**Background**

A survey company flies inspection and mapping jobs from vans, with a crew of two. It runs its own aircraft and pays for their repairs. It needs a battery-powered multirotor drone that carries a stabilised day and thermal camera at all times, and heavy survey instruments when a job calls for them. Crews must be able to pack it down beside their other equipment.

**Goals**

- Carry 20 kg under the belly, with 300 mm of free height for it.
- Fly 1.1 hours with the camera alone, on 3,000 W in the hover.
- Come down under control with the full payload if one rotor fails.
- Turn the camera all round without limit, and look straight down.
- Let a technician replace a damaged blade, arm or landing leg with hand tools.
- Let the pilot, or a person beside the aircraft, stop the rotors. A lost radio link must not stop them in flight.

**Constraints**

- Ready to fly without payload: 35 kg at most.
- Spread for flight: within a circle of 2.9 m, blades included.
- Packed: 1.4 m long, 1.2 m wide and 0.75 m high, standing on the van's floor.
- Payload frames have four M6 screws on a rectangle of 360 x 90 mm, and a five-pole M12 plug.
- The company's chargers serve 51.8 V packs.
- Work in rain, and in air of up to 40 °C.
- Volume: 150 aircraft a year.
- Cost: at most €15,000 each for parts and labour, with batteries and camera. All tooling together may cost €50,000.
- The maker is a small aircraft workshop that machines and forms metal and plastics. It cannot lay up composite laminates.

## Design

## What the flights ask for

I allow 31 kg ready to fly, so 51 kg with payload, or 500 N. Control needs nearly twice that: six rotors at 159 N give 954 N.

Two 51.8 V, 35 Ah packs hold 3,626 Wh. The survey flight uses 3,000 W x 1.1 h = 3,300 Wh, or 91%.

For landing I take three times the full weight, 375 N on each of four legs.

## Six rotors, not four or eight

Sized to fill the 2.9 m circle, with 112 mm between blade tips:

| Layout | Discs | With one rotor lost | Result |
|---|---|---|---|
| Four single | 1,136 mm, 4.05 m² | Cannot stay level | Loses |
| Four coaxial pairs | 1,136 mm, eight drives | Flies on | Loses on cost and repairs |
| Six single | 892 mm, 3.75 m² | Four balanced rotors lift 636 N | Chosen |

Four large discs would hover on less power, but the failure case rules them out. I stop short of the full circle: motors at 900 mm radius and 788 mm discs. At 1,004 mm the front motors would meet the floor when packed.

## Getting 2.6 m into a van

Arms that fold sideways could fit the van too, but lift would do nothing to hold them open if a latch worked loose. Arms that fold down are held open by lift.

So the arms fold down. Height then sets how far out the front and middle hinges must sit:

| Arms | Axis height | Hinge radius | Hinge to rotor |
|---|---|---|---|
| Front | 469 mm | 519 mm | 381 mm |
| Middle | 587 mm | 404 mm | 496 mm |
| Rear | 528 mm | 564 mm | 336 mm |

The middle pair sets the packed width. At the front pair's height and hinge radius it would make the aircraft 1.27 m wide. Raised, it gives 1.04 m. The front pods clear the floor by 19 mm.

## A fold that lift pushes shut

The hinge pin lies 14.5 mm below the arm's axis. Lift presses the upper edges of the two halves together and pulls on the pin. Even if the pin takes it all, the middle arm's 160 N x 0.496 m = 79 N m over 38 mm is 2.1 kN, or 21 MPa in double shear of the 8 mm pin.

A loose latch could be lost, so a captive M50 x 2 collar closes each fold. It also centres both halves. Friction washers are meant to give about 6 N m, so that an arm does not drop freely.

## A metal frame in a floating shell

A structural laminate shell is beyond this workshop, and an injection mould for the hull would use up the tooling money. The hull is rotationally moulded nylon, which makes the hollow body and six roots in one piece. It carries no arm loads.

Inside, a folded aluminium tray holds 32 x 2 mm spars. The middle pair has the longest lever. At its 20 mm cable hole, 160 N x 0.779 m = 125 N m on 1,134 mm³ gives 110 MPa, and the safety screw's hole in the top sees about 113 MPa, or three times that at its edge: 339 MPa, under 7075's yield of about 500 MPa. Fatigue there must be worked out before release. The cable hole goes through the sides, where bending stress is low. A coupler passes the moment from one middle spar to the other.

Nylon swells by up to 0.8% in damp air. The belly's holes are drilled for half of that, which leaves 0.8 mm of movement each way at the corner screws. Warming by 30 K adds about 0.3 mm. Their sleeves have 1.25 mm.

The payload's four M6 threads are in the two leg beams, 360 mm apart, so its weight bypasses the shell. Each leg is a 22 x 1.5 mm tube. On landing, 375 N x 0.164 m = 62 N m at the shoe's mouth gives 133 MPa in bending.

## Blades without carbon

Glass-filled PBT can be moulded here at 900 blades of each hand a year. It is heavier and softer than carbon, so the sections are full: 4.4 mm thick over more than half the length. At 3,900 rpm the blade beyond its root pulls on the neck with 0.074 kg x 0.196 m x (408 rad/s)² = 2.4 kN, or 23 MPa at the neck. Lift adds bending there. I expect flutter above about 4,600 rpm, so the controllers stop at 3,900. The blades need a whirl test for neck bending and flutter, behind a guard and before the first flight. If the neck fails it must be thickened, and if the blade flutters, its whole length; both cost weight. The speed limit cannot fall far instead, as four rotors need 3,900 rpm x √(500/636) = 3,458 rpm just to carry the loaded aircraft.

## Materials and processes

| Pieces | Material | Process and what it asks |
|---|---|---|
| Hull | PA6 | Rotational moulding; even 3 mm wall, blended roots |
| Canopy | ABS | Thermoforming; open shell, trimmed |
| Tray, bulkheads, decks, pan arm | 5052 | Laser cutting, bending; flat patterns |
| Spar sockets, blocks, leg beams, motor seats | 6061 | Milling; one socket serves four corners |
| Spars, arm tubes, legs, skids | 7075 | Sawn tube, drilled |
| Hinge roots, knuckles, collars | 7075 | Turning, then milling |
| Hubs | 7075 | Milling |
| Blades | PBT-GF30 | Injection moulding; draft, gate trimmed on a flat |
| Gimbal shells | PA12 | Powder printing; no tools |
| Camera ball's face and back | A356 | Investment casting, milled seats |
| Seat gaskets | EPDM | Die cutting |

## Drives

| Axis | Needs | Has |
|---|---|---|
| Rotor, loaded hover | 5.8 x 83/159 = 3.0 N m | 3.3 N m rated |
| Rotor, full thrust | 5.8 N m | 6 N m peak |
| Pan | 0.5 kg x (0.05 m)² x 21 rad/s² = 0.03 N m | 0.1 N m |
| Roll, 5 mm out of balance | 0.4 kg x 9.81 x 0.005 m = 0.02 N m | 0.1 N m |
| Tilt, 5 mm out of balance | 0.3 kg x 9.81 x 0.005 m = 0.015 N m | 0.1 N m |

The rotors are driven directly, so there is no gearbox to service. Two 6901 bearings in each motor take the thrust. The gimbal motors have hollow shafts, and a slip ring gives endless pan. Four damping balls of 0.35 N/mm carry 0.62 kg, which then rides at 7.5 Hz, well below the rotors' 47 Hz in a loaded hover.

The cameras, their motion sensor and the encoder make 6.6 W. A nylon ball would hold that heat, so its face and back are aluminium.

## Power, leads and the stop

Full thrust draws 2,369 W at the shaft. At 85% efficiency that is 54 A, inside the controller's 55 A limit and the XT60's 60 A. Below about 51 V that limit trims the top thrust. A loaded hover takes about 126 A in all. One pack's 200 A plug can carry that down to a landing.

The middle and rear arms' leads run beside the batteries. All six arms' leads pass into the spars and through the folds. A coil in each spar gives the slack. Motors, controllers, packs, avionics, cameras and connectors are bought.

The stop is a positive command: the belly switch, the radio's contact or the hand-held stop's contact must close to short the throttle lines. A broken link therefore stops nothing.

The rear blades sweep out to 1,173 mm behind the aircraft's centre, and the belly switch lies at 305 mm. A person behind the aircraft would have to reach 1,173 - 305 = 868 mm under turning blades. So the second crew member carries a hand-held stop transmitter, whose own receiver is bonded to the rear deck. In flight the flight controller blocks this stop, so that a slip of the thumb cannot drop the aircraft.

## Building and mending it

1. Build the tray with its beams, sockets and blocks, and lower it into the hull.
2. Bolt on the landing gear.
3. Build each arm on the bench, slide it in, turn it until its motor is upright, and clamp it.
4. Hang the gimbal; fit decks, leads and propellers.
5. Fit the packs and close the canopy.

With the canopy off, an arm unplugs and draws out whole; for a front or rear arm, the deck that covers its clamp screws comes off first. A blade comes out once the hub's cap is off. A bent leg is bonded to its skid, so that side's gear is changed as a unit, by two bolts.

## Check against the brief

| Target | Verdict |
|---|---|
| 20 kg, 300 mm free | Lift met on paper, 954 N at 51.8 V against 500 N; height met, 389 mm |
| 1.1 h on 3,000 W | To be tested; uses 91% of the charge. But the hover comes to 6 x 2,369 W x (50.7/159)^1.5 / 0.85 = 3,010 W, plus over 20 W for electronics, so weight or rotor losses must fall |
| One rotor lost | Lift met, 636 N; yaw has no reserve, as opposite rotors turn opposite ways and any yaw correction also tips the aircraft. The flight controller is therefore set to give up heading and hold level and descent while the aircraft turns; the landing is to be tested, as the four motors also need 4.6 N m, above their 3.3 N m rating; unless their maker allows that for the whole descent, they must be larger |
| Camera travel | Met: endless pan, 120° down |
| Repairs with hand tools | Met; a leg is changed only with its whole side, by two bolts |
| Stop | To be tested, for the pilot's radio and for the hand-held transmitter, which spares a person beside the aircraft the 868 mm reach under turning blades; the test must also show that the flight controller frees the hand-held stop at touchdown |
| 35 kg | 31 kg estimated; to be weighed |
| 2.9 m circle | Met, 2.59 m |
| Packed size | Met with the folded blades strapped to the arms, about 1.16 x 1.04 x 0.65 m; nothing else keeps the rotors from turning, so six hook-and-loop straps are to come in the aircraft's kit; they aren't in the model yet |
| Payload mount, 51.8 V | Met: M6 threads on 360 x 90 mm, a five-pole M12 socket, 14S packs |
| Rain | To be tested |
| 40 °C | To be tested; camera ball estimated 29 K above the air on the ground, so 69 °C, with the cameras in it a little warmer; if their makers don't allow that, the ball needs more cooling surface. Thinner air leaves about 92% of the lift: 878 N, or 585 N on four rotors |
| 150 a year | Processes suit it |
| Cost and tooling | Not costed; to be priced against €15,000 and €50,000 before release; rotational moulding, stock tube, printed shells and six drives serve it |

Trade-offs that the survey company has yet to agree to:

- The 19 mm under the front pods needs a flat floor; for a ribbed one the front arms must sit higher.
- One bent leg costs a skid and both its legs.
- The camera's arm swings back to 185 mm from the aircraft's centre, so the low part of a payload must end before that; for a longer one the camera must move forward.
- The nylon shell moves with the weather.

## Tests before release

The blades' whirl test, the landing without heading on four rotors, and the stop from both transmitters are still to be done. So are the weighing, the 1.1 h flight, and the tests in rain and at 40 °C. Each holds up the release.

design.py (build123d, millimetres) builds the pieces and their assembly, and ends with product, the parts list, where each made piece names the folder of its shop programs. Its other words: bodies: what moves as one, the first standing still; joins: how the copies of a body hold; joints: a tree, each at 0 in the pose drawn; stops: copies that meet at the end of a range; couples: gears, screws, belts and cables; cables: drawn only; order: each copy with the way it comes from, and how far; show: about six seconds of the product at work; carries: the load of its use; yearly: how many are made in a year; spec: the ratings, loads, sizes and flows of such a product; drives: what moves each axis; tools: tool points with their payload; balances: it walks, flies, swims or balances. Part 1 of 4:

FILE: design.py
"""Folding industrial hexacopter, battery version, with a three-axis ball camera. The nose points to +x."""
import functools
import math

from build123d import *


X, Y, Z = Vector(1, 0, 0), Vector(0, 1, 0), Vector(0, 0, 1)
SIDES = (1, -1)
PITCH = {2.5: 0.45, 3: 0.5, 4: 0.7, 5: 0.8, 6: 1, 10: 1.5}
CLEAR = {2.2: 2.5, 2.5: 2.9, 3: 3.4, 4: 4.5, 5: 5.5, 6: 6.6, 10: 11}
BOND = 0.2  # play of a bonded round seat, on the diameter
RIVET_HOLE = 3.3
RUBBER_GRIP = 0.2  # by which a rubber bush is larger than its hole

# ---- Layout
MOTOR_R = 900
LEVELS = {"front": (30, 469, 450), "middle": (90, 587, 335), "rear": (150, 528, 495)}  # bearing, height, radius at which the white root ends
ARMS = [("front", 1), ("middle", 1), ("rear", 1), ("rear", -1), ("middle", -1), ("front", -1)]  # rotors 1 to 6, anticlockwise from above

BELLY, HULL_WALL, BELLY_EDGE, KNEE_BLEND = 396, 3, 15, 40
# Half of the plan from nose to tail: x, y at the belly, x, y at the rim, and the height from which the wall stands upright
PLAN = [(345, 0, 392, 0, 520), (337, 35, 383, 43, 520), (317, 66, 356, 82, 510), (289, 92, 319, 115, 471), (253, 113, 273, 137, 465), (205, 129, 213, 149, 465),
        (145, 134, 145, 152, 467), (70, 129, 70, 149, 495), (0, 126, 0, 147, 525), (-55, 136, -55, 163, 527), (-118, 141, -120, 169, 527),
        (-200, 136, -213, 163, 527), (-280, 121, -305, 150, 527), (-335, 98, -375, 124, 527), (-368, 55, -414, 68, 527), (-378, 0, -428, 0, 527)]
# Each root: the blend into the wall, and its ovals (distance from the tip, half width, half height)
ROOTS = {"front": (28, [(0, 21, 21), (60, 24, 23), (130, 31, 27), (200, 40, 30), (290, 50, 33)]),
         "middle": (36, [(0, 21, 21), (60, 22, 21.5), (120, 26, 23), (170, 33, 26), (240, 44, 30)]),
         "rear": (32, [(0, 21, 21), (70, 23, 22.5), (140, 29, 27), (210, 37, 31), (290, 46, 35)])}
# The crown: x, height on the centre line, fall from there to y = FLANK_Y
CROWN = [(-560, 553, 0), (-430, 579, 4), (-330, 602, 20), (-240, 624, 35), (-140, 642, 45), (-35, 649, 50), (100, 639, 50), (200, 616, 44), (300, 583, 48), (400, 535, 30), (480, 510, 4)]
FLANK_Y, SPINE_H, SPINE_Y, BLISTER_H, BLISTER_X = 150, 3, 62, 34, 95
CANOPY_T, CANOPY_LIP = 2, 5
SEAL_T, SEAL_FROM, SEAL_TO, LEDGE, LATCH_IN = 1.5, 1, 7, 18, 11.5  # seal and ledge, measured in from the rim
SWELL = 0.008  # the nylon is drilled dry and grows so much in damp air
LATCH_NUT_HOLE, LATCH_HOLE, LATCH_SPACER = 6, 8, (9, 4.2, 0.4)  # the canopy floats on its screws as the nylon swells
BUTTON_X, PAYLOAD_SOCKET_X, PANEL_HOLE, GROMMET_HOLE = -305, 142, 16.2, 16  # stop button, payload's socket, and a hole that the camera leads' plugs pass
BELLY_SLEEVE, PAYLOAD_SLEEVE_L = (10, 6.4), 12  # part of the frame: they carry the screws' force past the nylon, which slides under the washers
SLEEVE_HOLE, PILLAR_HOLE, SHOE_HOLE = 12.5, 12, 33  # room for the swell and for 30 K of warmth
MOUTH_D, ROOT_GAP = 35.4, 4.5  # each root floats on its spar, 1.7 sideways and 4.5 lengthways, on a foam sleeve
ROOT_SEAL_D, ROOT_SEAL_WALL, ROOT_SEAL_L = 36.5, 2.5, 12

# ---- Inner frame
SHEET, BEND_R = 2, 2
FLOOR_Z = BELLY + HULL_WALL + SHEET
WALL_Y, FLOOR_X, WALL_X, TONGUE_X, TONGUE_Y = 108, 212, 240, 305, 48
SPAR_D, SPAR_WALL, SPAR_FROM, SPAR_LEAD_IN, BLOCK_LEAD_IN = 32, 2, 156, 1, 0.5
BULKHEAD_X, BULKHEAD_H = 122, 86
SPAR_BORE, SLIT, SLIT_IN = SPAR_D + 0.1, 1.5, 14  # each spar is clamped in slit seats: its rotor is set upright by turning it, and it draws out with its arm
LOCK_HOLE = 5  # takes the tip of a safety screw, and leaves 1.8 degrees each way for that setting
SOCKET_H, SOCKET_SIDE, SOCKET_TIP = 48, 28, 226
JAW_SCREW_RS, JAW_SCREW_SIDE, JAW_SEAT, JAW_SPOT = {1: (170, 232), -1: (182, 214)}, 22, 16, 9.5  # two M5 for each way up
JAW_SLOT_R, JAW_SLOT_W, JAW_SLOT_IN, SAW_D = 153, 8, 12, 63  # frees the jaws from the socket's foot
SOCKET_ROW, SOCKET_WALL_XS, SOCKET_END_YS, DECK_SCREW_AT = 20, (130, 202), (56, 84), (162, -16.5)
WIRE_R, WIRE_HOLE, LOCK_R, MID_WIRE_Y = 176, 20, 198, 121  # an XT60 passes each wire hole's bush
BLOCK_W, BLOCK_TOP, BLOCK_T, BLOCK_DROP, BLOCK_SCREW, BLOCK_WINDOW = 52, 22, 16, 39, (17.5, 10), 24  # the screws' middle lies so far under the spar's
PINCH_X, MIDDLE_FROM = 21, 1  # the clamp screws of blocks and coupler, and where the middle spars begin
COUPLER_D, COUPLER_L, COUPLER_EAR = 39, 88, 11  # carries 130 N m from one middle spar to the other
COUPLER_SCREWS, COUPLER_SEAT, COUPLER_SPOT = (-33, -11, 11, 33), 10, 8
DECK_X, DECK_Y, DECK_TIP_Y = {"front": 296, "rear": 282}, 107, 85
CLIP_XS, CLIP_Z, CLIP_SIZE, CLIP_WALL = (-32, 95), 535, (10, 18, 37), 1.2  # the leads run outside the walls, so that the batteries lift out freely

# ---- Folds: x runs outward from the faces that meet
STUB, SLEEVE_D, SPAR_TO = 58, 42, -8
WAY_D, WAY_Z, WAY_ROUND = 20, 5.5, 1.5  # the leads' way, with rounded mouths
PILOT_D, PILOT_PLAY, FLANGE_T = 47.4, 0.1, 6  # the collar is a union nut: its bore centres both halves, and its lip draws their faces together
LOCK_THREAD, LOCK_PITCH, THREAD_FROM, RELIEF_X, RELIEF_D = 50, 2, 20, (14, 18), 50.4  # M50 x 2
LIP_D, SEAL_X, SEAL_CORD, SEAL_GROOVE, SEAL_GROOVE_D = 42.2, -9, 1.5, 2.1, 44.6  # a greased O-ring 42 x 1.5 in the lip
PIN_X, PIN_Z, PIN_D, PIN_L, EYE_R, TONGUE_W, PIN_BUSH_D, PIN_BUSH_L = 11, -14.5, 8, 28, 8, 10, 10, 12  # hinge under the collar
FRICTION_T, FRICTION_FITTED = 2, 1.7  # a washer on each flank of the tongue: about 6 N m of drag, as much as the arm's weight turns it with
KNUCKLE_D, KNUCKLE_L, TUBE_FROM = 44, 68, 26
COLLAR_D, COLLAR_FROM, COLLAR_TO, COLLAR_TRAVEL = 55, -12, 29, 30
FLUTES, FLUTE_D, FLUTE_DEPTH, FLUTE_TO = 12, 10, 0.9, 12  # grip
FOLD_TO = 91  # just past plumb, where the slot's floor lies on the tongue; that stop bears about 150 N m
SLACK_TO, SLACK_R, SLACK_PITCH, SLACK_TURNS, SLACK_LEAD = -76, 12.5, 72, 2, 24  # each loom has a heat-set coil that gives 42 mm and draws it back; a fold takes 32
ROOT_SCREW_X, ROOT_SCREW_COUNT, ROOT_SCREW_HOLE = -47, 4, 4.2  # their heads stop the loose collar; without them it slides off over the spar
KNUCKLE_RIVET_X = 54
TUBE_D, TUBE_WALL = 40, 1.2

# ---- Pods: measured from where the rotor's axis crosses the tube's
SEAT_D, SEAT_TOP, SEAT_BOTTOM, SEAT_WALL, SEAT_ROOF, SEAT_EDGE = 108, 18, -22.5, 2.2, 3, 2
BARREL_D, BARREL_FROM, BARREL_TO, TUBE_TO, NECK_Y, NECK_BORE = 43.6, -119, -56, -58, 22.5, 28
EAR_Y, EAR_Z, EAR_TO, EAR_FILLET, SEAT_FILLET = 28.5, 8, -88, 8.2, 6.5
CLAMP_XS, CLAMP_Y, CLAMP_SEAT, SLIT_TO = (-113, -98), 24.5, 5, -85
POD_RIVET_X = -72  # two rivets keep the pod from turning on its tube
MOTOR_SCREW_R, PHASE_X, PHASE_HOLE = 25, 30, 14  # motor face: four M4 on a circle of 50
PHASE_GRIP = 0.9  # by which the phases' seal is larger than its hole
FIN_PITCH, FIN_T, FIN_H, FIN_Y, COVER_T, COVER_TAIL, COVER_TAIL_Y, COVER_SPOT = 5.5, 1.5, 4.5, 37, 1.5, -68, 18, 8
COVER_SCREWS = [(a * 6 * FIN_PITCH, b * 35.5) for a in SIDES for b in SIDES]
ESC_SCREWS = [(a * 4 * FIN_PITCH, 0) for a in SIDES]
GASKET_T, GASKET_FITTED = 1, 0.85
COVER_Z = SEAT_BOTTOM - GASKET_FITTED
ESC_SIZE, ESC_SOCKET_X, ESC_SIGNAL_Y, ESC_SOCKET_H, PHASE_R, PHASE_D = (68, 46, 17), -30, 12, 8, 3, 3.5
PHASE_PLUG, PHASE_PLUG_X, PHASE_LOOP_Y = (13, 28), 2, 27  # an MT60 lies on the controller; a loop in the phases lets the cover down to reach it
MOTOR_D, MOTOR_FOOT, BELL_FROM, MOTOR_TOP, HUB_Z = 106, 24, 24.5, 66, 72
FOOT_FLANGE, SKIRT_VENTS, RIM_VENTS = (88, 2), (12, 7, 4.5), (6, 24, 4)  # diameter and thickness; count, length and height
MOTOR_SHAFT, MOTOR_COLUMN, MOTOR_BEARING, MOTOR_BEARINGS, STACK = 12, 34, (24, 6), (22, 52), (32, 56)  # two 6901, a stack of 96 x 24
HUB_W, HUB_T, CAP_T, PIVOT_Y, HUB_SCREW, HUB_PILOT = 26, 9, 3, 28, 7, 10
ROOT_T, ROOT_R, ROOT_L, WASHER_T, WASHER_D, BUSH_D = 6.5, 13.8, 20, 0.8, 25, 8
ROOT_ROOM, GATE_FLAT = 0.55, 0.4  # the root swings so far clear of the hub's block, and its gate is trimmed on a flat
DRAG_RING, DRAG_FITTED, BLADE_PLAY = (15, 3), 2.35, 0.2  # an O-ring in each root gives the pivot about 0.3 N m of drag
BLADE_GAP = ROOT_T + 2 * WASHER_T + BLADE_PLAY
BLADE_Z = HUB_Z + HUB_T + WASHER_T + BLADE_PLAY + ROOT_T / 2
TOP_RPM, TOP_AMPS = 3900, 55  # each controller holds its rotor and its supply to these, whatever the throttle and the packs' charge
# Blade of a 31 x 14 inch propeller, 159 N and 5.8 N m at 3,900 rpm: distance from the pivot, leading edge, trailing edge, pitch angle, thickness, height
BLADE = [(18, 12.5, -12.5, 0, 4.4, 0), (30, 14, -14.5, 4, 4.4, 0), (50, 18, -21, 14, 4.4, -0.5), (76, 23, -33, 20, 4.4, -0.5), (110, 25, -36, 19, 4.4, -0.5), (160, 24, -34, 15.5, 4.4, -1.5),
         (215, 21, -29, 13, 4.4, -3.5), (270, 17, -25, 11, 4.2, -6), (322, 12, -20, 9.5, 3.3, -8.5), (352, 6, -16, 8.8, 2.3, -10), (366, -2, -10, 8.5, 1.4, -11)]
BLADE_LAND, NECK_LAND, NECK_BLEND, ROOT_RAMP, BLADE_CAMBER = 0.8, 3.6, (30, 76), 3, 0.035  # the edges are blunt at the neck, which carries 2,500 N

# ---- Aerials
MAST_R, MAST_ARMS, MAST_D, MAST_H, HELIX_D, HELIX_H = 471, (2, 5), 17, 44, 29, 55
WHIPS = {2: 692, 5: 772, 6: 712}  # arm and radius
FOOT_D, FOOT_Z, ELBOW_H, WHIP_L, COAX_HOLE = 14, -34, 15, 170, 6
LINER_BORE, LINER_L, LINER_FROM = 2.6, 9, 17.5  # lines the hole in the tube
JACK_D, JACK_L, SMA, SMA_PITCH, SMA_L = 8, 8, 6.35, 0.706, 7  # SMA, 1/4-36

SKID_Y, SKID_L, SKID_D, SKID_WALL, FOAM_D, FOAM_FROM = 305, 760, 20, 1.5, 32, 203
SKID_Z, FOAM_WALL = FOAM_D / 2, 6.5  # the sleeve is stretched over the skid
LEG_X, LEG_LEAN, LEG_D, LEG_WALL, LEG_TOP = 180, 25, 22, 1.5, 440  # LEG_TOP: from the skid's axis to the shoe's face
SPIGOT_D, SPIGOT_L, SPIGOT_BORE = LEG_D - 2 * LEG_WALL - BOND, 40, 12
SHOE_D, SHOE_BODY, SHOE_L, SHOE_TAPER, SHOE_BORE = 30, 27, 52, (-30, -22), LEG_D + 0.1
SHOE_SCREW, SHOE_FLOOR, SHOE_PILOT, SHOE_PILOT_D, DOWEL_D, DOWEL_L, DOWEL_R = 10, 8, 4, 16, 3, 10, 11.5
SHOE_FLATS, LEG_BOLT_Z = 25, -40  # one bolt across each shoe; without them the gear pulls off, and a key reaches the shoe's screw
TEE_D, TEE_L, TEE_SEAT = 25, 44, 14.5
BEAM_Y, BEAM_T, BEAM_H, BEAM_END_H, BEAM_FLANGE, BELLY_SCREW_Y = 131, 24, 26, 36, 3.5, 70
CLEAT_T, CLEAT_W, CLEAT_H, CLEAT_SCREW_IN, CLEAT_ROW = 16, 20, 30, 11, 10  # a cleat at each end of a beam takes the legs' loads into the tray's wall
CLEAT_X, CLEAT_Z = LEG_X - BEAM_T / 2, FLOOR_Z + 20
PAYLOAD_Y = 45  # payload mount: four free M6, 360 x 90

# ---- Supply and avionics
PACK_X, PACK_SIZE, PAD_T, PAD_FITTED, PAD_RIM = 72, (88, 208, 158), 3, 2.1, 11
PACK_TOP = FLOOR_Z + PAD_FITTED + PACK_SIZE[2]
HANDLE, HANDLE_T = (16, 110, 38), 8
PACK_SOCKET, PACK_SOCKET_X, PACK_KEY, POLE_Y, POLE_D, HOOD, PLUG_H = (14, 40, 14), 30, 4.5, 11, 7, 2, 26  # keyed two-pole plug, its pins inside a hood
DATA_PITCH, DATA_PIN = 3, 1.5  # three small contacts between the poles, for the pack's CAN bus
TAB_W, TAB_Y, TAB_SCREW_Y, BAR_W, BAR_T = 30, 128, 121, 34, 3
BOARD_X, BOARD_SIZE, BOARD_SCREW, BOARD_LIFT = 229, (130, 164, 2), (59, 76), 8
TERMINAL_X, TERMINAL_YS, TERMINAL_SIZE, TERMINAL_PIN = -54, (POLE_Y, 32), (15, 15, 24), 8  # a pair for each pack
XT_X, XT_SIZE, XT_POLE, XT_PIN = -12, (16, 8, 24), 3.6, 4.5  # XT60
XT_YS = {"middle": 33, "rear": 51, "front": 69}
XH_PITCH, XH_W, XH_H, XH_PIN, SIGNAL_X = 2.5, 6, 10, 1, 6  # JST XH
PACK_DATA_Y, PACK_DATA_PINS = 7, 3
LOOM_X, LOOMS = 57, {"backup": (-58, 7), "stop": (-23.5, 4), "controller": (0, 11), "radio": (26, 6), "gimbal": (44, 5)}  # y and pins; no two looms have the same plug
VH_Y, VH_PINS, VH_PITCH, VH_W, VH_H, VH_PIN = 61.5, 4, 3.96, 8.5, 16.5, 1.7  # JST VH: only the payload's loom, which has the packs' voltage, takes this larger kind
PILOT_X, PILOT_SIZE, PILOT_PLATE, PILOT_DAMPERS = -168, (50, 78, 20), (64, 108), (24, 45)
RADIO_X, RADIO_SIZE, RECEIVER_Y, RECEIVER_SIZE, UNIT_SCREW_X = -244, (56, 76, 20), 62, (44, 30, 12), 15
STOP_RECEIVER_AT, STOP_RECEIVER_SIZE, STOP_LEAD_X = (-235, -90), (30, 20, 12), 7  # for the hand-held stop; its two leads stand so far from its middle
PILOT_BALL, GIMBAL_BALL, DAMPER_WALL, DAMPER_NECK, DAMPER_LIP = (14, 10), (18, 16), 0.8, 7, (8.4, 1.5)  # hollow silicone balls: across, and high under their load

# ---- Gimbal: measured from the middle of the ball
BALL_AT = Vector(258, 0, 255)
BALL_R, BALL_WALL, DRUM_Y, CHEEK_Y, CHEEK_T, CAP_WALL, FACE_X, CAST_FILLET = 52, 2, 32, 33, 2.5, 1.5, 26, 0.8
WINDOWS = {"zoom": (15, 25, 40), "thermal": (-21, 18, 38)}  # height, diameter, x of the seat
CAMERAS = {"zoom": (32, 55, 22, 12.5), "thermal": (22, 24, 14, 8)}  # width, length, lens, screws
FACE_SCREW, FACE_SEAT, FACE_SPOT, PLATE_T, GLASS_T, WINDOW_LEDGE, BEZEL_FLARE = (23, 26), 29, 5, 1.5, 1.5, 1.2, 25
# The ball's face and back are aluminium, and give the cameras' and the encoder's 6.6 W to the air: about 14 K of rise in flight and 29 K on the ground
BALL_GASKET_W, BALL_GASKET_T, BALL_GASKET_FITTED = 3, 1, 0.7  # sponge rubber under the rims of face and back
BALL_FLANGE_T, BALL_LIP, BALL_LIP_H, PLATE_IN = 2.5, (3.2, 4.4), 1.3, 4.8  # a lip inside each gasket, and the camera plate's edge, measured in from the rim
SERVO_D, SERVO_H, SERVO_BORE, STATOR_SCREW_R, ROTOR_SCREW_R = 40, 12, 6, 14, 6
YOKE_R, YOKE_T, YOKE_H, YOKE_SEAT, FLEX_X = 53, 3, 30, 1.8, -28
AXLE_D, AXLE_FLANGE, AXLE_T, AXLE_BOSS, AXLE_SCREW_R, TILT_BEARING = 10, 24, 2, 5, 9, (19, 5)  # bearing 6800
ROLL_X = -YOKE_R - YOKE_T - SERVO_H
ARM_Z, ARM_T, ARM_W, ARM_BEND, ARM_FLEX_X = 55, 3, 36, 12, -44
PAN_Z = ARM_Z + ARM_T + SERVO_H
HOUSING_D, HOUSING_FROM, HOUSING_TO, HOUSING_WALL, LID_SCREW_X, DRIVER_Z, DRIVER_W, DRIVER_SCREW_Y = 76, 61, 82, 2, 32, 76, 44, 18
PILLAR, PILLAR_D, PILLAR_L, HANGER_W, HANGER_T, HANGER_DAMPER_X = 34, 8, 50, 14, 3, 18
PILLAR_Z = BELLY + HULL_WALL - PILLAR_L  # the pillars pass the belly and stand on the tray
HANGER_Z = PILLAR_Z - BALL_AT.Z
ARM_LINER_BORE, SLIP_D, SLIP_L = 4, 12.5, 26  # a slip ring lets the pan axis turn without end
NECK_R, LID_SKIRT, DRAIN_R, DRAIN_D = 20, (0.3, 1, 3), 29, 3  # the lid sheds rain past its seam (gap, wall and height of its skirt), and the housing drains
LEAD_D, LEAD_X, LEAD_Y, DRIP_X, INLET_X, INLET_Z = 3.5, 14, 2.4, -52, -21, 101  # two leads hang in a drip loop and rise to a grommet in the back of the lid's neck
ROLL_STOP, ROLL_POST_R, ROLL_POST_D = 42, 24.5, 7  # two posts on the yoke meet the pan arm
TILT_STOPS, TILT_PIN_R, TILT_PIN_IN, TILT_GROOVE = (-32, 122), 20, 2.5, (3.6, 3)  # a pin in one cheek runs in a groove of the ball, to 30 degrees past straight down
IMU_SIZE, IMU_SCREW, MODULE_T = (14, 18), 6, 1.6  # a board on the zoom camera
CODEC_SIZE, CODEC_X, CODEC_SCREW, CODEC_POST_D, CODEC_CHIP = (26, 28), -41.5, (9, 10), 6, 12  # the encoder lies in the back
PEDESTAL_D, HEAT_PAD_T, HEAT_PAD_FITTED = 17.5, 1, 0.8  # its chip presses a soft pad onto a pedestal
SPIDER_Z, SPIDER_T = HANGER_Z + GIMBAL_BALL[1], 3


# ================================================================ Places and features that many pieces share
def facing(point, way):
    """A place whose z axis points the given way."""
    return Plane(origin=point, z_dir=way).location


def on_arm(number, radius=0):
    level, side = ARMS[number - 1]
    bearing, height, _ = LEVELS[level]
    return Rot(0, 0, side * bearing) * Pos(radius, 0, height)


def fold_radius(level):
    return LEVELS[level][2] + STUB


def at_fold(number):
    return on_arm(number, fold_radius(ARMS[number - 1][0]))


def at_pod(number):
    return on_arm(number, MOTOR_R)


def on_leg(x, side, up=0):
    """On a leg's axis, so far above the skid's: z runs up the leg and y outward."""
    return Pos(x, side * SKID_Y, SKID_Z) * Rot(0, 0, 90 - 90 * side) * Rot(LEG_LEAN, 0, 0) * Pos(0, 0, up)


def spot(place, *point):
    return (place * Pos(*point)).position


def heading(place, way):
    return spot(place, *way) - place.position


def circle_of(radius, count, start=0):
    return [(radius * math.cos(math.radians(start + 360 * k / count)), radius * math.sin(math.radians(start + 360 * k / count))) for k in range(count)]


def corners(x, y):
    return [(a * x, b * y) for a in SIDES for b in SIDES]


def hole(at, along, d, depth, **more):
    return {"at": tuple(Vector(at)), "along": tuple(Vector(along)), "d": d, "depth": depth, **more}


def tapped(at, along, size, thread, depth=None):
    return hole(at, along, round(size - PITCH[size], 2), depth or thread + 3 * PITCH[size], tap=size, tap_depth=thread)


def drill(holes):
    """Cuts holes in the part that is being built."""
    cuts = [(h, h.get("ream", h["d"]), h["depth"]) for h in holes] + [(h, h["tap"], h["tap_depth"]) for h in holes if "tap" in h]
    add([Solid.make_cylinder(d / 2, depth + 0.5, Plane(Vector(h["at"]) - Vector(h["along"]) * 0.5, z_dir=h["along"])) for h, d, depth in cuts], mode=Mode.SUBTRACT)


def pierce(points, d):
    """Cuts round holes in the sketch that is being built."""
    add([Pos(*point) * Face(Wire.make_circle(d / 2)) for point in points], mode=Mode.SUBTRACT)


def rod(d, start, end, way=Z, at=(0, 0, 0), mode=Mode.ADD):
    """Adds or cuts a cylinder from start to end along a line."""
    add(Solid.make_cylinder(d / 2, end - start, Plane(Vector(at) + way * start, z_dir=way)), mode=mode)


def slab(xs, ys, zs, mode=Mode.ADD):
    add(Solid.make_box(xs[1] - xs[0], ys[1] - ys[0], zs[1] - zs[0], Plane((xs[0], ys[0], zs[0]))), mode=mode)


def turned(outside, inside, axis=Axis.Z):
    """A turned piece between two profiles of (radius, position), both listed the same way along the axis."""
    flip = axis == Axis.X
    with BuildPart() as piece:
        with BuildSketch(Plane.XZ):
            with BuildLine():
                Polyline(*[(s, r) if flip else (r, s) for r, s in [*outside, *inside[::-1]]], close=True)
            make_face()
        revolve(axis=axis)
    return piece.part


def tube(d, wall, start, end, holes=(), way=X):
    with BuildPart() as piece:
        rod(d, start, end, way)
        rod(d - 2 * wall, start, end, way, mode=Mode.SUBTRACT)
        if holes:
            drill(holes)
    return piece.part


def across(x, d, size):
    """A level hole through both walls of a tube that lies along x."""
    return hole((x, d / 2, 0), -Y, size, d + 2)


def plate(sketch, thickness):
    with BuildPart() as piece:
        extrude(sketch, thickness, dir=Z)
    return piece.part


# ================================================================ Hull and canopy
def ease(t):
    t = min(max(t, 0), 1)
    return t * t * (3 - 2 * t)


def between(rows, x):
    """The row at x, on smooth curves through the given rows."""
    k = max(0, min(len(rows) - 2, sum(r[0] <= x for r in rows) - 1))
    before, a, b, after = rows[max(k - 1, 0)], rows[k], rows[k + 1], rows[min(k + 2, len(rows) - 1)]
    step = b[0] - a[0]
    t = (x - a[0]) / step
    slopes = [((b[i] - before[i]) / (b[0] - before[0]), (after[i] - a[i]) / (after[0] - a[0])) for i in range(1, len(a))]
    return [u + (v - u) * t * t * (3 - 2 * t) + step * t * (1 - t) * ((1 - t) * p - t * q) for u, v, (p, q) in zip(a[1:], b[1:], slopes)]


def crown_z(x, y, under=0):
    """Height of the canopy's outside, or of the surface that lies so far under it."""
    if under:
        return crown_z(x, y) - under / crown_normal(x, y).Z
    top, fall = between(CROWN, x)
    out = (abs(y) / FLANK_Y) ** 2.4
    flank = fall * out / (1 + (out / 1.25) ** 6) ** (1 / 6)  # levels off beyond the rim
    spine = SPINE_H * ease((abs(y) - SPINE_Y + 25 * (x / 400) ** 2) / 22) * ease((430 - abs(x)) / 120)
    blister = BLISTER_H * ease(1 - abs(x) / BLISTER_X) * ease((abs(y) - 95) / 85)  # over the middle roots
    return top - flank - spine + blister


def crown_normal(x, y):
    return Vector(crown_z(x - 1, y) - crown_z(x + 1, y), crown_z(x, y - 1) - crown_z(x, y + 1), 2).normalized()


@functools.cache
def crown(under):
    """All that lies below that surface."""
    ys = [*range(0, 196, 15), 215, 245, 290, 350]
    ys = [-y for y in ys[:0:-1]] + ys
    sections = []
    for x in range(-480, 441, 20):
        top = [Vector(x, y, crown_z(x, y, under)) for y in ys]
        rest = [top[-1], Vector(x, ys[-1], 300), Vector(x, ys[0], 300), top[0]]
        sections.append(Wire([Edge.make_spline(top, parameters=ys), *(Edge.make_line(p, q) for p, q in zip(rest, rest[1:]))]))
    return Solid.make_loft(sections)


def plan_points(z, inset=0):
    """The wall's outline at a height, all round."""
    lean = lambda below: max(below, 0) ** 2 / (2 * KNEE_BLEND) if below < KNEE_BLEND else below - KNEE_BLEND / 2
    half = []
    for x0, y0, x1, y1, knee in PLAN:
        share = lean(knee - z) / lean(knee - BELLY)
        half.append(Vector(x1 + (x0 - x1) * share, y1 + (y0 - y1) * share, z))
    points = half + [Vector(p.X, -p.Y, z) for p in half[-2:0:-1]]
    ways = [(points[(k + 1) % len(points)] - points[k - 1]).normalized() for k in range(len(points))]
    return [p + Vector(-way.Y, way.X) * inset for p, way in zip(points, ways)]


def loop(points):
    return Wire([Edge.make_spline(points, periodic=True, parameters=list(range(len(points) + 1)))])


def rim(inset):
    """The rim's outline, above the crown."""
    return Face(loop(plan_points(700, inset)))


def root(level, side, wall):
    bearing, height, tip = LEVELS[level]
    ovals = []
    for back, wide, high in ROOTS[level][1]:
        plane = Plane(origin=(tip - max(back, wall), 0, height), x_dir=-Z, z_dir=X)
        ovals.append(Rot(0, 0, side * bearing) * (plane * loop([Vector(c * (high - wall), s * (wide - wall)) for c, s in circle_of(1, 16)])))
    return Solid.make_loft(ovals)


def hull_rings(wall):
    """Level outlines from the belly to above the rim, moved so far in from the outside."""
    ring = lambda turn: plan_points(BELLY + BELLY_EDGE * (1 - math.cos(turn)), BELLY_EDGE * (1 - math.sin(turn)))
    pairs = [(ring(turn), ring(turn - 0.01), ring(turn + 0.01)) for turn in (math.radians(a) for a in range(0, 91, 18))]
    pairs += [[plan_points(BELLY + up + step) for step in (0, -0.1, 0.1)] for up in (21, 29, 39, *range(51, 310, 15))]
    for points, below, above in pairs:
        line = loop(points).edge()
        yield loop([p + (high - low).cross(line.tangent_at(p)).normalized() * wall for p, low, high in zip(points, below, above)])


@functools.cache
def hull_body(wall):
    """The hull as a solid, or the room that a wall of this thickness leaves in it."""
    with BuildPart() as body:
        add(Solid.make_loft(list(hull_rings(wall))))
        add([root(level, side, wall) for level, side in ARMS])
        for level, (_, height, _) in LEVELS.items():
            flank = max(body.faces(), key=lambda f: len(f.inner_wires()))
            fillet([e for w in flank.inner_wires() if abs(w.bounding_box().center().Z - height) < 20 for e in w.edges()], ROOTS[level][0] + 1.1 * wall)  # keeps the wall even through the blend
        add(crown(CANOPY_T + SEAL_T + wall), mode=Mode.INTERSECT)
    return body.part


LATCHES = [facing((p.X, p.Y, crown_z(p.X, p.Y, CANOPY_T + SEAL_T)), crown_normal(p.X, p.Y)) * Pos(0, 0, CANOPY_T + SEAL_T)
           for k, p in enumerate(plan_points(700, LATCH_IN)) if k in (0, 6, 10, 15, 20, 24)]
LEGS = [(a * LEG_X, side) for side in SIDES for a in SIDES]
PILLARS = [(BALL_AT.X + x, y) for x, y in corners(PILLAR, PILLAR)]
BELLY_SCREWS, PAYLOAD_SCREWS, GROMMET_X = corners(LEG_X, BELLY_SCREW_Y), corners(LEG_X, PAYLOAD_Y), BALL_AT.X + DRIP_X
CANOPY_X = (LATCHES[0].position.X + LATCHES[3].position.X) / 2


def dry(point):
    """Where the belly is drilled, so that the hole lies on this point of the frame when the nylon has half swollen."""
    x, y, z = point
    return (x * (1 - SWELL / 2), y * (1 - SWELL / 2), z)


def swollen(latch):
    """Where a screw of the canopy stands when the nylon has half swollen."""
    out = Vector(latch.position.X - CANOPY_X, latch.position.Y) * (SWELL / 2)
    return latch.position + out + Z * (crown_z(latch.position.X + out.X, latch.position.Y + out.Y) - latch.position.Z)


HULL_HOLES = [*[hole(dry((x, y, BELLY)), Z, d, 6) for points, d in ((BELLY_SCREWS + PAYLOAD_SCREWS, SLEEVE_HOLE), (PILLARS, PILLAR_HOLE)) for x, y in points],
              *[hole((x, 0, BELLY), Z, PANEL_HOLE, 10) for x in (BUTTON_X, PAYLOAD_SOCKET_X)], hole((GROMMET_X, 0, BELLY), Z, GROMMET_HOLE, 8),
              *[hole(dry(on_leg(x, side, LEG_TOP - 30).position), heading(on_leg(x, side), Z), SHOE_HOLE, 46) for x, side in LEGS],  # the gap round each leg drains and vents the hull
              *[hole(spot(place, 0, 0, -CANOPY_T - SEAL_T), heading(place, -Z), LATCH_NUT_HOLE, 6) for place in LATCHES]]
MOUTHS = [hole(on_arm(n, LEVELS[level][2]).position, heading(on_arm(n), -X), MOUTH_D, 16) for n, (level, _) in enumerate(ARMS, 1)]
CANOPY_HOLES = [hole(swollen(place), heading(place, -Z), LATCH_HOLE, 5) for place in LATCHES]


def make_hull():
    skins = [hull_body(0).faces(), hull_body(HULL_WALL).faces()]
    tips = [[f for f in faces if f.geom_type == GeomType.PLANE and f.area < 2000] for faces in skins]
    faces = [f for skin, shut in zip(skins, tips) for f in skin if f not in shut]
    for mouth in MOUTHS:  # each root's end wall, with the hole that the spar passes
        bore = Solid.make_cylinder(MOUTH_D / 2, HULL_WALL, Plane(mouth["at"], z_dir=mouth["along"]))
        faces += bore.faces().filter_by(GeomType.CYLINDER)
        for end in bore.faces().filter_by(GeomType.PLANE):
            tip = min(tips[0] + tips[1], key=lambda f: (f.center() - end.center()).length)
            faces += Face(tip.outer_wire(), [end.outer_wire()]).faces()
    with BuildPart() as hull:
        add(Solid(Shell(faces)))
        extrude(rim(LEDGE), 200, dir=-Z, mode=Mode.SUBTRACT)  # hatch
        drill(HULL_HOLES)
    return hull.part


def make_canopy():
    with BuildPart() as canopy:
        extrude(rim(-CANOPY_LIP), 220, dir=-Z)
        add(crown(0), mode=Mode.INTERSECT)
        add(crown(CANOPY_T), mode=Mode.SUBTRACT)
        drill(CANOPY_HOLES)
    return canopy.part


def make_canopy_seal():
    section = [(SEAL_FROM, CANOPY_T + SEAL_T), (SEAL_TO, CANOPY_T + SEAL_T), (SEAL_TO, CANOPY_T - 0.6), (SEAL_FROM, CANOPY_T - 0.6)]  # as thick as it is before the canopy squeezes it
    edges = []
    for inset, under in section:
        line = rim(inset).edge()
        points = [line.position_at(k / 160) for k in range(160)]
        edges.append(loop([Vector(p.X, p.Y, crown_z(p.X, p.Y, under)) for p in points]).edge())
    return Solid(Shell([Face.make_surface_from_curves(edges[k - 1], edges[k]) for k in range(4)]))


def make_root_seal():
    return tube(ROOT_SEAL_D, ROOT_SEAL_WALL, -ROOT_SEAL_L, 0)


# ================================================================ Inner frame
SLANT = math.radians(LEVELS["front"][0])
SPAR_WAY, SPAR_SIDE = Vector(math.cos(SLANT), math.sin(SLANT)), Vector(-math.sin(SLANT), math.cos(SLANT))
WIRE_AT, LOCK_AT, DECK_SCREW = SPAR_WAY * WIRE_R, SPAR_WAY * LOCK_R, SPAR_WAY * DECK_SCREW_AT[0] + SPAR_SIDE * DECK_SCREW_AT[1]
FRONT_Z, MIDDLE_Z, REAR_Z = (height for _, height, _ in LEVELS.values())
ENDS = {"front": (1, FRONT_Z), "rear": (-1, REAR_Z)}  # which way along x, and the height of the spars
DECK_Z = {end: height + SOCKET_H / 2 + SHEET for end, (_, height) in ENDS.items()}
WALL_SCREWS = [(way * x, height + row * SOCKET_ROW) for way, height in ENDS.values() for x in SOCKET_WALL_XS for row in SIDES] + [(x, MIDDLE_Z - BLOCK_DROP + z) for x, z in corners(*BLOCK_SCREW)]
WALL_SCREWS += [(x, CLEAT_Z + z) for x, z in corners(CLEAT_X - CLEAT_SCREW_IN, CLEAT_ROW)]
BULKHEAD_SCREWS = [point for y in SOCKET_END_YS for point in corners(y, SOCKET_ROW)]
WINDOW_W, WINDOW_Y, WINDOW_TOP = BEAM_T + 9, WALL_Y - 8, FLOOR_Z + BEAM_END_H + 1
BEND_Y, BEND_Z, TAB_BEND_Z, TAB_FROM = WALL_Y - BEND_R, FLOOR_Z + BEND_R, PACK_TOP - SHEET - BEND_R, WALL_Y + SHEET + BEND_R
BEND_SPANS = [(-FLOOR_X, -LEG_X - WINDOW_W / 2), (-LEG_X + WINDOW_W / 2, LEG_X - WINDOW_W / 2), (LEG_X + WINDOW_W / 2, FLOOR_X)]
CLINCH_HOLE, STANDOFF_HOLE = 5.4, 4.2


def tray_floor():
    with BuildSketch() as floor:
        Rectangle(2 * FLOOR_X, 2 * BEND_Y)
        half = [(FLOOR_X, WINDOW_Y - 20), (TONGUE_X - 45, TONGUE_Y), (TONGUE_X - 6, TONGUE_Y), (TONGUE_X, TONGUE_Y - 6)]
        Polygon(*[(x, -y) for x, y in half], *half[::-1], align=None)
        with Locations(*corners(LEG_X, BEND_Y)):
            Rectangle(WINDOW_W, 2 * (BEND_Y - WINDOW_Y), mode=Mode.SUBTRACT)
        with Locations((0, 0), (PAYLOAD_SOCKET_X, 0), (-PAYLOAD_SOCKET_X, 0)):
            SlotOverall(150, 36, rotation=90, mode=Mode.SUBTRACT)
        pierce(BELLY_SCREWS, CLEAR[6])
        pierce(PAYLOAD_SCREWS, BELLY_SLEEVE[0] + BOND)
        pierce(PILLARS, CLEAR[4])
        pierce([(GROMMET_X, 0)], GROMMET_HOLE + 10)
    return floor.sketch


def tray_wall():
    """One wall of the tray between its bends, in x and z."""
    front, shoulder, rear, ear = DECK_Z["front"] + 4, TAB_BEND_Z - 4, DECK_Z["rear"] + 6, MIDDLE_Z - SPAR_D / 2 - 4
    with BuildSketch() as wall:
        Polygon((-FLOOR_X, BEND_Z), (FLOOR_X, BEND_Z), (FLOOR_X, BEND_Z + 12), (WALL_X, BEND_Z + 36), (WALL_X, front), (BULKHEAD_X + 10, front), (95, shoulder), (45, shoulder), (26, ear),
                (-26, ear), (-45, shoulder), (-95, shoulder), (-105, rear), (-WALL_X, rear), (-WALL_X, 495), (-FLOOR_X, 445), align=None)
        with Locations(*[(a * PACK_X, shoulder) for a in SIDES]):
            Rectangle(TAB_W, 2 * (TAB_BEND_Z - shoulder))
        with Locations(*[(a * LEG_X, BEND_Z) for a in SIDES]):
            Rectangle(WINDOW_W, 2 * (WINDOW_TOP - BEND_Z), mode=Mode.SUBTRACT)
        with Locations(*[(way * (WALL_Y + SHEET / 2) / math.tan(SLANT), height) for way, height in ENDS.values()]):
            Ellipse((SPAR_D / 2 + 0.4) / math.sin(SLANT) + SHEET / 2 / math.tan(SLANT), SPAR_D / 2 + 0.4, mode=Mode.SUBTRACT)
        pierce([(x, 453) for x in (-PACK_X, 0, PACK_X)], 56)
        pierce([(-62, 515), (0, 509), (62, 515), (-150, 471)], 44)
        pierce(WALL_SCREWS, CLEAR[4])
    return wall.sketch


def tray_tab():
    with BuildSketch() as tab:
        Rectangle(TAB_W, TAB_Y - TAB_FROM, align=(Align.CENTER, Align.MIN))
        fillet(tab.vertices().group_by(Axis.Y)[-1], 5)
        pierce([(0, TAB_SCREW_Y - TAB_FROM)], CLINCH_HOLE)
    return tab.sketch


def bend(centre, start, span):
    """A quarter turn of the sheet about a line along x, from the direction given."""
    line = Axis((0, *centre), X)
    plane = Plane(origin=Vector(span[0], *centre) + start * BEND_R, x_dir=X, z_dir=X.cross(start))
    return Solid.revolve(plane * Face(Wire.make_polygon([(0, 0), (span[1] - span[0], 0), (span[1] - span[0], SHEET), (0, SHEET)])), 90, line)


def make_tray():
    floor, wall, tab = tray_floor(), tray_wall(), tray_tab()
    with BuildPart() as side:
        extrude(Plane.XZ.offset(-WALL_Y) * wall, SHEET, dir=Y)
        add([bend((BEND_Y, BEND_Z), -Z, span) for span in BEND_SPANS])
        for a in SIDES:
            add(bend((TAB_FROM, TAB_BEND_Z), Z, (a * PACK_X - TAB_W / 2, a * PACK_X + TAB_W / 2)))
            extrude(Pos(a * PACK_X, TAB_FROM, PACK_TOP) * tab, SHEET, dir=-Z)
    with BuildPart() as tray:
        extrude(Pos(0, 0, FLOOR_Z) * floor, SHEET, dir=-Z)
        add([side.part, side.part.mirror(Plane.XZ)])
    return tray.part


SOCKET_HOLES = [*[tapped((x, WALL_Y, row * SOCKET_ROW), -Y, 4, 9.5) for x in SOCKET_WALL_XS for row in SIDES],
                *[tapped((BULKHEAD_X, y, row * SOCKET_ROW), X, 4, 9.5) for y in SOCKET_END_YS for row in SIDES]]
SOCKET_FACE_HOLES = {up: [tapped(DECK_SCREW + Z * up * SOCKET_H / 2, -Z * up, 4, 11.5), tapped(LOCK_AT + Z * up * SOCKET_H / 2, -Z * up, 4, 10),
                          hole(WIRE_AT + Z * up * SOCKET_H / 2, -Z * up, WIRE_HOLE, 14)] for up in SIDES}
JAW_SCREWS = {up: [SPAR_WAY * r - SPAR_SIDE * JAW_SCREW_SIDE for r in radii] for up, radii in JAW_SCREW_RS.items()}
JAW_THREADS = {up: [tapped(at, -Z * up, 5, 16) for at in points] for up, points in JAW_SCREWS.items()}
JAW_SLOT = [SPAR_WAY * JAW_SLOT_R - SPAR_SIDE * side for side in (SOCKET_SIDE + JAW_SLOT_W, JAW_SLOT_IN)]
JAW_SLIT = [SPAR_WAY * r - SPAR_SIDE * (SLIT_IN + SAW_D / 2) for r in (SOCKET_TIP + SAW_D, SPAR_FROM + 4)]  # the saw's centre


def socket_outline():
    inner = lambda x: (x, x * math.tan(SLANT) - SOCKET_SIDE / math.cos(SLANT))
    return [inner(BULKHEAD_X), inner(SOCKET_TIP), (SOCKET_TIP, WALL_Y), (BULKHEAD_X, WALL_Y)]


def make_spar_socket():
    """Usable both ways up, so that one piece serves all four corners."""
    with BuildPart() as socket:
        with BuildSketch():
            Polygon(*socket_outline(), align=None)
        extrude(amount=SOCKET_H / 2, both=True)
        rod(SPAR_BORE, SPAR_FROM, 270, SPAR_WAY, mode=Mode.SUBTRACT)
        for (start, end), width, height in ((JAW_SLOT, JAW_SLOT_W, SOCKET_H), (JAW_SLIT, SAW_D, SLIT)):
            with BuildSketch():
                SlotCenterPoint((start + end) / 2, end, width)
            extrude(amount=height / 2, both=True, mode=Mode.SUBTRACT)
        drill(SOCKET_HOLES + SOCKET_FACE_HOLES[1] + SOCKET_FACE_HOLES[-1] + JAW_THREADS[1] + JAW_THREADS[-1])
        drill([hole(at + Z * up * SOCKET_H / 2, -Z * up, d, SOCKET_H / 2 - floor) for up in SIDES for at in JAW_SCREWS[up] for d, floor in ((JAW_SPOT, JAW_SEAT), (CLEAR[5], 0))])
    return socket.part


BLOCK_HOLES = [tapped((x, y - BLOCK_DROP, BLOCK_T), -Z, 4, 9.5) for x, y in corners(*BLOCK_SCREW)]
BLOCK_L = BLOCK_TOP + BLOCK_DROP + BLOCK_SCREW[1] + 6
BLOCK_LOCK = tapped((0, BLOCK_TOP, BLOCK_T / 2), -Y, 4, 8)
BLOCK_PINCH, BLOCK_THREAD = hole((PINCH_X, BLOCK_TOP, BLOCK_T / 2), -Y, CLEAR[4], BLOCK_TOP), tapped((PINCH_X, 0, BLOCK_T / 2), -Y, 4, 14.5)


def make_spar_block():
    with BuildPart() as block:
        with BuildSketch():
            with Locations((0, BLOCK_TOP)):
                RectangleRounded(BLOCK_W, BLOCK_L, 1.5, align=(Align.CENTER, Align.MAX))
            pierce([(0, 0)], SPAR_BORE)
            pierce([(0, -BLOCK_DROP)], BLOCK_WINDOW)
        extrude(amount=BLOCK_T)
        chamfer([e for e in block.edges().filter_by(GeomType.CIRCLE) if e.radius > SPAR_D / 2], BLOCK_LEAD_IN)
        slab((SLIT_IN, BLOCK_W), (-SLIT / 2, SLIT / 2), (0, BLOCK_T), mode=Mode.SUBTRACT)
        drill([*BLOCK_HOLES, BLOCK_LOCK, BLOCK_PINCH, BLOCK_THREAD])
    return block.part


COUPLER_THREADS = [tapped((PINCH_X, y, 0), -Z, 4, COUPLER_EAR + 1.5, COUPLER_EAR + 3) for y in COUPLER_SCREWS]


def coupler_section():
    with BuildSketch() as section:
        Circle(COUPLER_D / 2)
        Rectangle(BLOCK_W / 2, 2 * COUPLER_EAR, align=(Align.MIN, Align.CENTER))
        fillet([v for v in section.vertices() if abs(abs(v.Y) - COUPLER_EAR) < 0.01 and v.X < COUPLER_D / 2], EAR_FILLET)
    return section.sketch


def make_spar_coupler():
    """A slit sleeve along y, in which the two middle spars meet."""
    section = coupler_section()
    with BuildPart() as coupler:
        extrude(Plane.XZ * section, COUPLER_L / 2, both=True)
        rod(SPAR_BORE, -COUPLER_L, COUPLER_L, Y, mode=Mode.SUBTRACT)
        chamfer([e for e in coupler.edges().filter_by(GeomType.CIRCLE) if abs(e.radius - SPAR_BORE / 2) < 0.01], BLOCK_LEAD_IN)
        slab((SLIT_IN, BLOCK_W), (-COUPLER_L, COUPLER_L), (-SLIT / 2, SLIT / 2), mode=Mode.SUBTRACT)
        drill(COUPLER_THREADS + [hole((PINCH_X, y, COUPLER_D / 2), -Z, d, COUPLER_D / 2 - floor) for y in COUPLER_SCREWS for d, floor in ((COUPLER_SPOT, COUPLER_SEAT), (CLEAR[4], 0))])
    return coupler.part


def make_bulkhead():
    with BuildPart() as bulkhead:
        with BuildSketch():
            with Locations((0, (SOCKET_H - BULKHEAD_H) / 2)):
                RectangleRounded(2 * DECK_Y, BULKHEAD_H, 6)
                with GridLocations(44, 0, 3, 1):
                    Circle(15, mode=Mode.SUBTRACT)
            pierce(BULKHEAD_SCREWS, CLEAR[4])
        extrude(amount=SHEET)
    return bulkhead.part


def spar_span(level):
    return MIDDLE_FROM if level == "middle" else SPAR_FROM, fold_radius(level) + SPAR_TO


ROOT_SCREW_WAYS = [Vector(0, y, z) for y, z in circle_of(1, ROOT_SCREW_COUNT, 45)]


def spar_holes(level):
    top = lambda x, d: hole((x, 0, SPAR_D / 2), -Z, d, SPAR_D / 2)
    holes = [hole(X * (fold_radius(level) + ROOT_SCREW_X) + way * SPAR_D / 2, -way, ROOT_SCREW_HOLE, 3 * SPAR_WALL) for way in ROOT_SCREW_WAYS]
    if level == "middle":
        return [across(MID_WIRE_Y, SPAR_D, WIRE_HOLE), top(WALL_Y - BLOCK_T / 2, LOCK_HOLE), *holes]
    return [top(WIRE_R, WIRE_HOLE), top(LOCK_R, LOCK_HOLE), *holes]


def spar(level):
    with BuildPart() as piece:
        add(tube(SPAR_D, SPAR_WALL, *spar_span(level)))
        chamfer(piece.edges().filter_by(GeomType.CIRCLE).group_by(SortBy.RADIUS)[-1], SPAR_LEAD_IN)
        drill(spar_holes(level))
    return piece.part


def make_front_spar():
    return spar("front")


def make_middle_spar():
    return spar("middle")


def make_rear_spar():
    return spar("rear")


BOARD_SCREWS = [(BOARD_X + x, y) for x, y in corners(*BOARD_SCREW)]
PILOT_FEET = [(PILOT_X + x, y) for x, y in corners(*PILOT_DAMPERS)]
UNIT_SCREWS = [(RADIO_X + a * UNIT_SCREW_X, y) for y in (0, RECEIVER_Y, -RECEIVER_Y) for a in SIDES]
DECK_SCREWS = [(p.X, b * p.Y) for p in (DECK_SCREW, LOCK_AT) for b in SIDES]


def deck(end, holes, windows):
    way, _ = ENDS[end]
    with BuildPart() as sheet:
        with BuildSketch() as outline:
            half = [(BULKHEAD_X, DECK_Y), (WALL_X, DECK_Y), (DECK_X[end], DECK_TIP_Y)]
            Polygon(*[(way * x, -way * y) for x, y in half], *[(way * x, way * y) for x, y in half[::-1]], align=None)
            fillet(outline.vertices(), 5)
            pierce([(way * x, y) for x, y in DECK_SCREWS], CLEAR[4])
            pierce([(way * WIRE_AT.X, b * WIRE_AT.Y) for b in SIDES], WIRE_HOLE)
            for points, d in holes:
                pierce(points, d)
            for x, length, width in windows:
                with Locations((x, 0)):
                    RectangleRounded(length, width, 10, mode=Mode.SUBTRACT)
        extrude(amount=SHEET)
    return sheet.part


def make_front_deck():
    return deck("front", [(BOARD_SCREWS, STANDOFF_HOLE)], [(BOARD_X - 2, 108, 112)])


def make_rear_deck():
    return deck("rear", [(PILOT_FEET, DAMPER_NECK), (UNIT_SCREWS, CLEAR[3])], [(PILOT_X, 60, 66)])


# ================================================================ Landing gear
SHOE_FACES = [on_leg(0, side, LEG_TOP) for side in SIDES]
BEAM_HOLES = [*[tapped((0, b * y, FLOOR_Z), Z, 6, 16) for y in (BELLY_SCREW_Y, PAYLOAD_Y) for b in SIDES],
              *[tapped((-BEAM_T / 2, b * (WALL_Y - CLEAT_SCREW_IN), CLEAT_Z), X, 5, 16) for b in SIDES],
              *[h for face in SHOE_FACES for h in (hole(face.position, heading(face, Z), SHOE_PILOT_D, SHOE_PILOT + 0.5), tapped(face.position, heading(face, Z), SHOE_SCREW, 30, 33),
                                                   hole(spot(face, 0, -DOWEL_R, 0), heading(face, Z), DOWEL_D - 0.2, DOWEL_L / 2 + 1, ream=DOWEL_D - 0.02))]]

def make_leg_beam():
    face, lean = SHOE_FACES[0].position, math.tan(math.radians(LEG_LEAN))
    half = [(face.Y - (face.Z - FLOOR_Z) / lean, FLOOR_Z), (BEAM_Y, face.Z + (BEAM_Y - face.Y) * lean), (BEAM_Y, FLOOR_Z + BEAM_END_H), (WINDOW_Y - 4, FLOOR_Z + BEAM_END_H), (BELLY_SCREW_Y + 8, FLOOR_Z + BEAM_H)]
    with BuildPart() as beam:
        with BuildSketch(Plane.YZ) as outline:
            Polygon(*half, *[(-y, z) for y, z in half[::-1]], align=None)
            fillet([v for v in outline.vertices() if abs(v.Y - FLOOR_Z - BEAM_H) < 0.1], 10)
            with Locations((0, FLOOR_Z + BEAM_H / 2)), GridLocations(39, 0, 2, 1):
                RectangleRounded(35, BEAM_H - 2 * BEAM_FLANGE, 6.5, mode=Mode.SUBTRACT)
        extrude(amount=BEAM_T / 2, both=True)
        drill(BEAM_HOLES)
        with Locations(*[face * Pos(0, 0, SHOE_PILOT + 0.5) for face in SHOE_FACES]):  # the drill's point
            Cone(SHOE_PILOT_D / 2, 0, SHOE_PILOT_D / 2 / math.tan(math.radians(59)), align=(Align.CENTER, Align.CENTER, Align.MIN), mode=Mode.SUBTRACT)
    return beam.part


CLEAT_HOLES = [hole((-CLEAT_T, -CLEAT_SCREW_IN, 0), X, CLEAR[5], CLEAT_T + 2), *[tapped((-CLEAT_SCREW_IN, 0, row * CLEAT_ROW), -Y, 4, 9.5) for row in SIDES]]


def make_beam_cleat():
    """Lies in the corner between beam and wall, the same both ways up."""
    with BuildPart() as cleat:
        with BuildSketch():
            Rectangle(CLEAT_T, CLEAT_W, align=Align.MAX)
        extrude(amount=CLEAT_H / 2, both=True)
        drill(CLEAT_HOLES)
    return cleat.part


def inboard(z, d):
    """A rivet's hole in the side of a leg that faces the other skid."""
    return hole((0, -d / 2, z), Y, RIVET_HOLE, d / 2)


def leg_bolt(z, d):
    return hole((d / 2, 0, z), -X, CLEAR[4], d + 2)


SHOE_OUTSIDE = [(SHOE_BODY / 2 - 0.5, -SHOE_L), (SHOE_BODY / 2, -SHOE_L + 0.5), (SHOE_BODY / 2, SHOE_TAPER[0]), (SHOE_D / 2, SHOE_TAPER[1]), (SHOE_D / 2, 0),
                (SHOE_PILOT_D / 2 - 0.03, 0), (SHOE_PILOT_D / 2 - 0.03, SHOE_PILOT - 0.5), (SHOE_PILOT_D / 2 - 0.53, SHOE_PILOT)]
SHOE_INSIDE = [(SHOE_BORE / 2 + 0.4, -SHOE_L), (SHOE_BORE / 2, -SHOE_L + 0.8), (SHOE_BORE / 2, -SHOE_FLOOR), (CLEAR[SHOE_SCREW] / 2, -SHOE_FLOOR), (CLEAR[SHOE_SCREW] / 2, SHOE_PILOT)]
SHOE_HOLES = [leg_bolt(LEG_BOLT_Z, SHOE_FLATS), hole((0, -DOWEL_R, 0), -Z, DOWEL_D + 0.1, DOWEL_L / 2 + 0.5)]
LEG_RIVET_Z = TEE_SEAT + SPIGOT_L / 2
LEG_SPAN, LEG_HOLES = (TEE_SEAT, LEG_TOP - SHOE_FLOOR), [inboard(LEG_RIVET_Z, LEG_D), leg_bolt(LEG_TOP + LEG_BOLT_Z, LEG_D)]
TEE_HOLES = [inboard(LEG_RIVET_Z, SPIGOT_D), inboard(0, TEE_D)]
SKID_HOLES = [hole((a * LEG_X, -SKID_D / 2, 0), Y, RIVET_HOLE, SKID_D / 2) for a in SIDES]


def make_leg_shoe():
    with BuildPart() as shoe:
        add(turned(SHOE_OUTSIDE, SHOE_INSIDE))
        for a in SIDES:  # flats for the bolt's head and nut
            slab(sorted((a * SHOE_FLATS / 2, a * SHOE_D)), (-SHOE_D, SHOE_D), (-SHOE_L, SHOE_TAPER[0]), mode=Mode.SUBTRACT)
        drill(SHOE_HOLES)
    return shoe.part


def make_leg():
    return tube(LEG_D, LEG_WALL, *LEG_SPAN, LEG_HOLES, Z)


def make_tee():
    with BuildPart() as tee:
        with BuildSketch(Plane.YZ) as outline:
            Circle(TEE_D / 2)
            Rectangle(TEE_D, TEE_SEAT, align=(Align.CENTER, Align.MIN))
            chamfer(outline.vertices().group_by(Axis.Y)[-1], (TEE_D - LEG_D) / 2)
        extrude(amount=TEE_L / 2, both=True)
        rod(SPIGOT_D, TEE_SEAT, TEE_SEAT + SPIGOT_L)
        chamfer(tee.edges().sort_by(Axis.Z)[-1], 0.8)
        rod(SKID_D + BOND, -TEE_L, TEE_L, X, mode=Mode.SUBTRACT)
        rod(SPIGOT_BORE, 0, TEE_SEAT + SPIGOT_L, mode=Mode.SUBTRACT)
        drill(TEE_HOLES)
    return tee.part


def make_skid():
    return tube(SKID_D, SKID_WALL, -SKID_L / 2, SKID_L / 2, SKID_HOLES)


def make_foam_sleeve():
    return tube(FOAM_D, FOAM_WALL, FOAM_FROM, SKID_L / 2)


# ================================================================ Folds and tubes
HINGE_FROM, SPAR_SEAT, TUBE_SEAT = ROOT_GAP - STUB, (SPAR_D + BOND) / 2, (TUBE_D + BOND) / 2
HINGE_OUTSIDE = [(SLEEVE_D / 2 - 0.6, HINGE_FROM), (SLEEVE_D / 2, HINGE_FROM + 1.5), (SLEEVE_D / 2, -FLANGE_T), (PILOT_D / 2 - 0.3, -FLANGE_T), (PILOT_D / 2, 0.3 - FLANGE_T),
                 (PILOT_D / 2, -0.5), (PILOT_D / 2 - 0.5, 0)]
HINGE_INSIDE = [(SPAR_SEAT + 0.6, HINGE_FROM), (SPAR_SEAT, HINGE_FROM + 0.6), (SPAR_SEAT, SPAR_TO), (0, SPAR_TO), (0, 0)]
HINGE_HOLES = [tapped(X * ROOT_SCREW_X + way * SLEEVE_D / 2, -way, 4, 7) for way in ROOT_SCREW_WAYS]
SLOT_W = TONGUE_W + 2 * FRICTION_FITTED
SLOT_TO = round(PIN_X + EYE_R + (PILOT_D / 2 + PIN_Z) * math.tan(math.radians(FOLD_TO - 90)), 2)
KNUCKLE_OUTSIDE = [(PILOT_D / 2 - 0.5, 0), (PILOT_D / 2, 0.5), (PILOT_D / 2, THREAD_FROM), (LOCK_THREAD / 2, THREAD_FROM + (LOCK_THREAD - PILOT_D) / 2), (LOCK_THREAD / 2, COLLAR_TO),
                   (KNUCKLE_D / 2, COLLAR_TO + (LOCK_THREAD - KNUCKLE_D) / 2), (KNUCKLE_D / 2, KNUCKLE_L - 0.6), (KNUCKLE_D / 2 - 0.6, KNUCKLE_L)]
KNUCKLE_INSIDE = [(0, 0), (0, TUBE_FROM), (TUBE_SEAT, TUBE_FROM), (TUBE_SEAT, KNUCKLE_L - 0.4), (TUBE_SEAT + 0.4, KNUCKLE_L)]
KNUCKLE_HOLES = [across(KNUCKLE_RIVET_X, KNUCKLE_D, RIVET_HOLE), hole((PIN_X, PILOT_D / 2, PIN_Z), -Y, PIN_D - 0.2, PILOT_D, ream=PIN_D - 0.02)]
COLLAR_BORE, GROOVE = (PILOT_D + PILOT_PLAY) / 2, (SEAL_X - SEAL_GROOVE / 2, SEAL_X + SEAL_GROOVE / 2)
COLLAR_OUTSIDE = [(COLLAR_D / 2 - 1, COLLAR_FROM), (COLLAR_D / 2, COLLAR_FROM + 1), (COLLAR_D / 2, COLLAR_TO - 0.4), (COLLAR_D / 2 - 0.4, COLLAR_TO)]
COLLAR_LIP = [(LIP_D / 2, -FLANGE_T - 0.4), (LIP_D / 2 + 0.4, -FLANGE_T), (COLLAR_BORE, -FLANGE_T)]
COLLAR_INSIDE = [(LIP_D / 2, COLLAR_FROM), (LIP_D / 2, GROOVE[0]), *[(SEAL_GROOVE_D / 2, x) for x in GROOVE], (LIP_D / 2, GROOVE[1]), *COLLAR_LIP,
                 (COLLAR_BORE, RELIEF_X[0]), *[(RELIEF_D / 2, x) for x in RELIEF_X], (LOCK_THREAD / 2, RELIEF_X[1]), (LOCK_THREAD / 2, COLLAR_TO)]
FLUTE_AT = circle_of((COLLAR_D + FLUTE_D) / 2 - FLUTE_DEPTH, FLUTES)
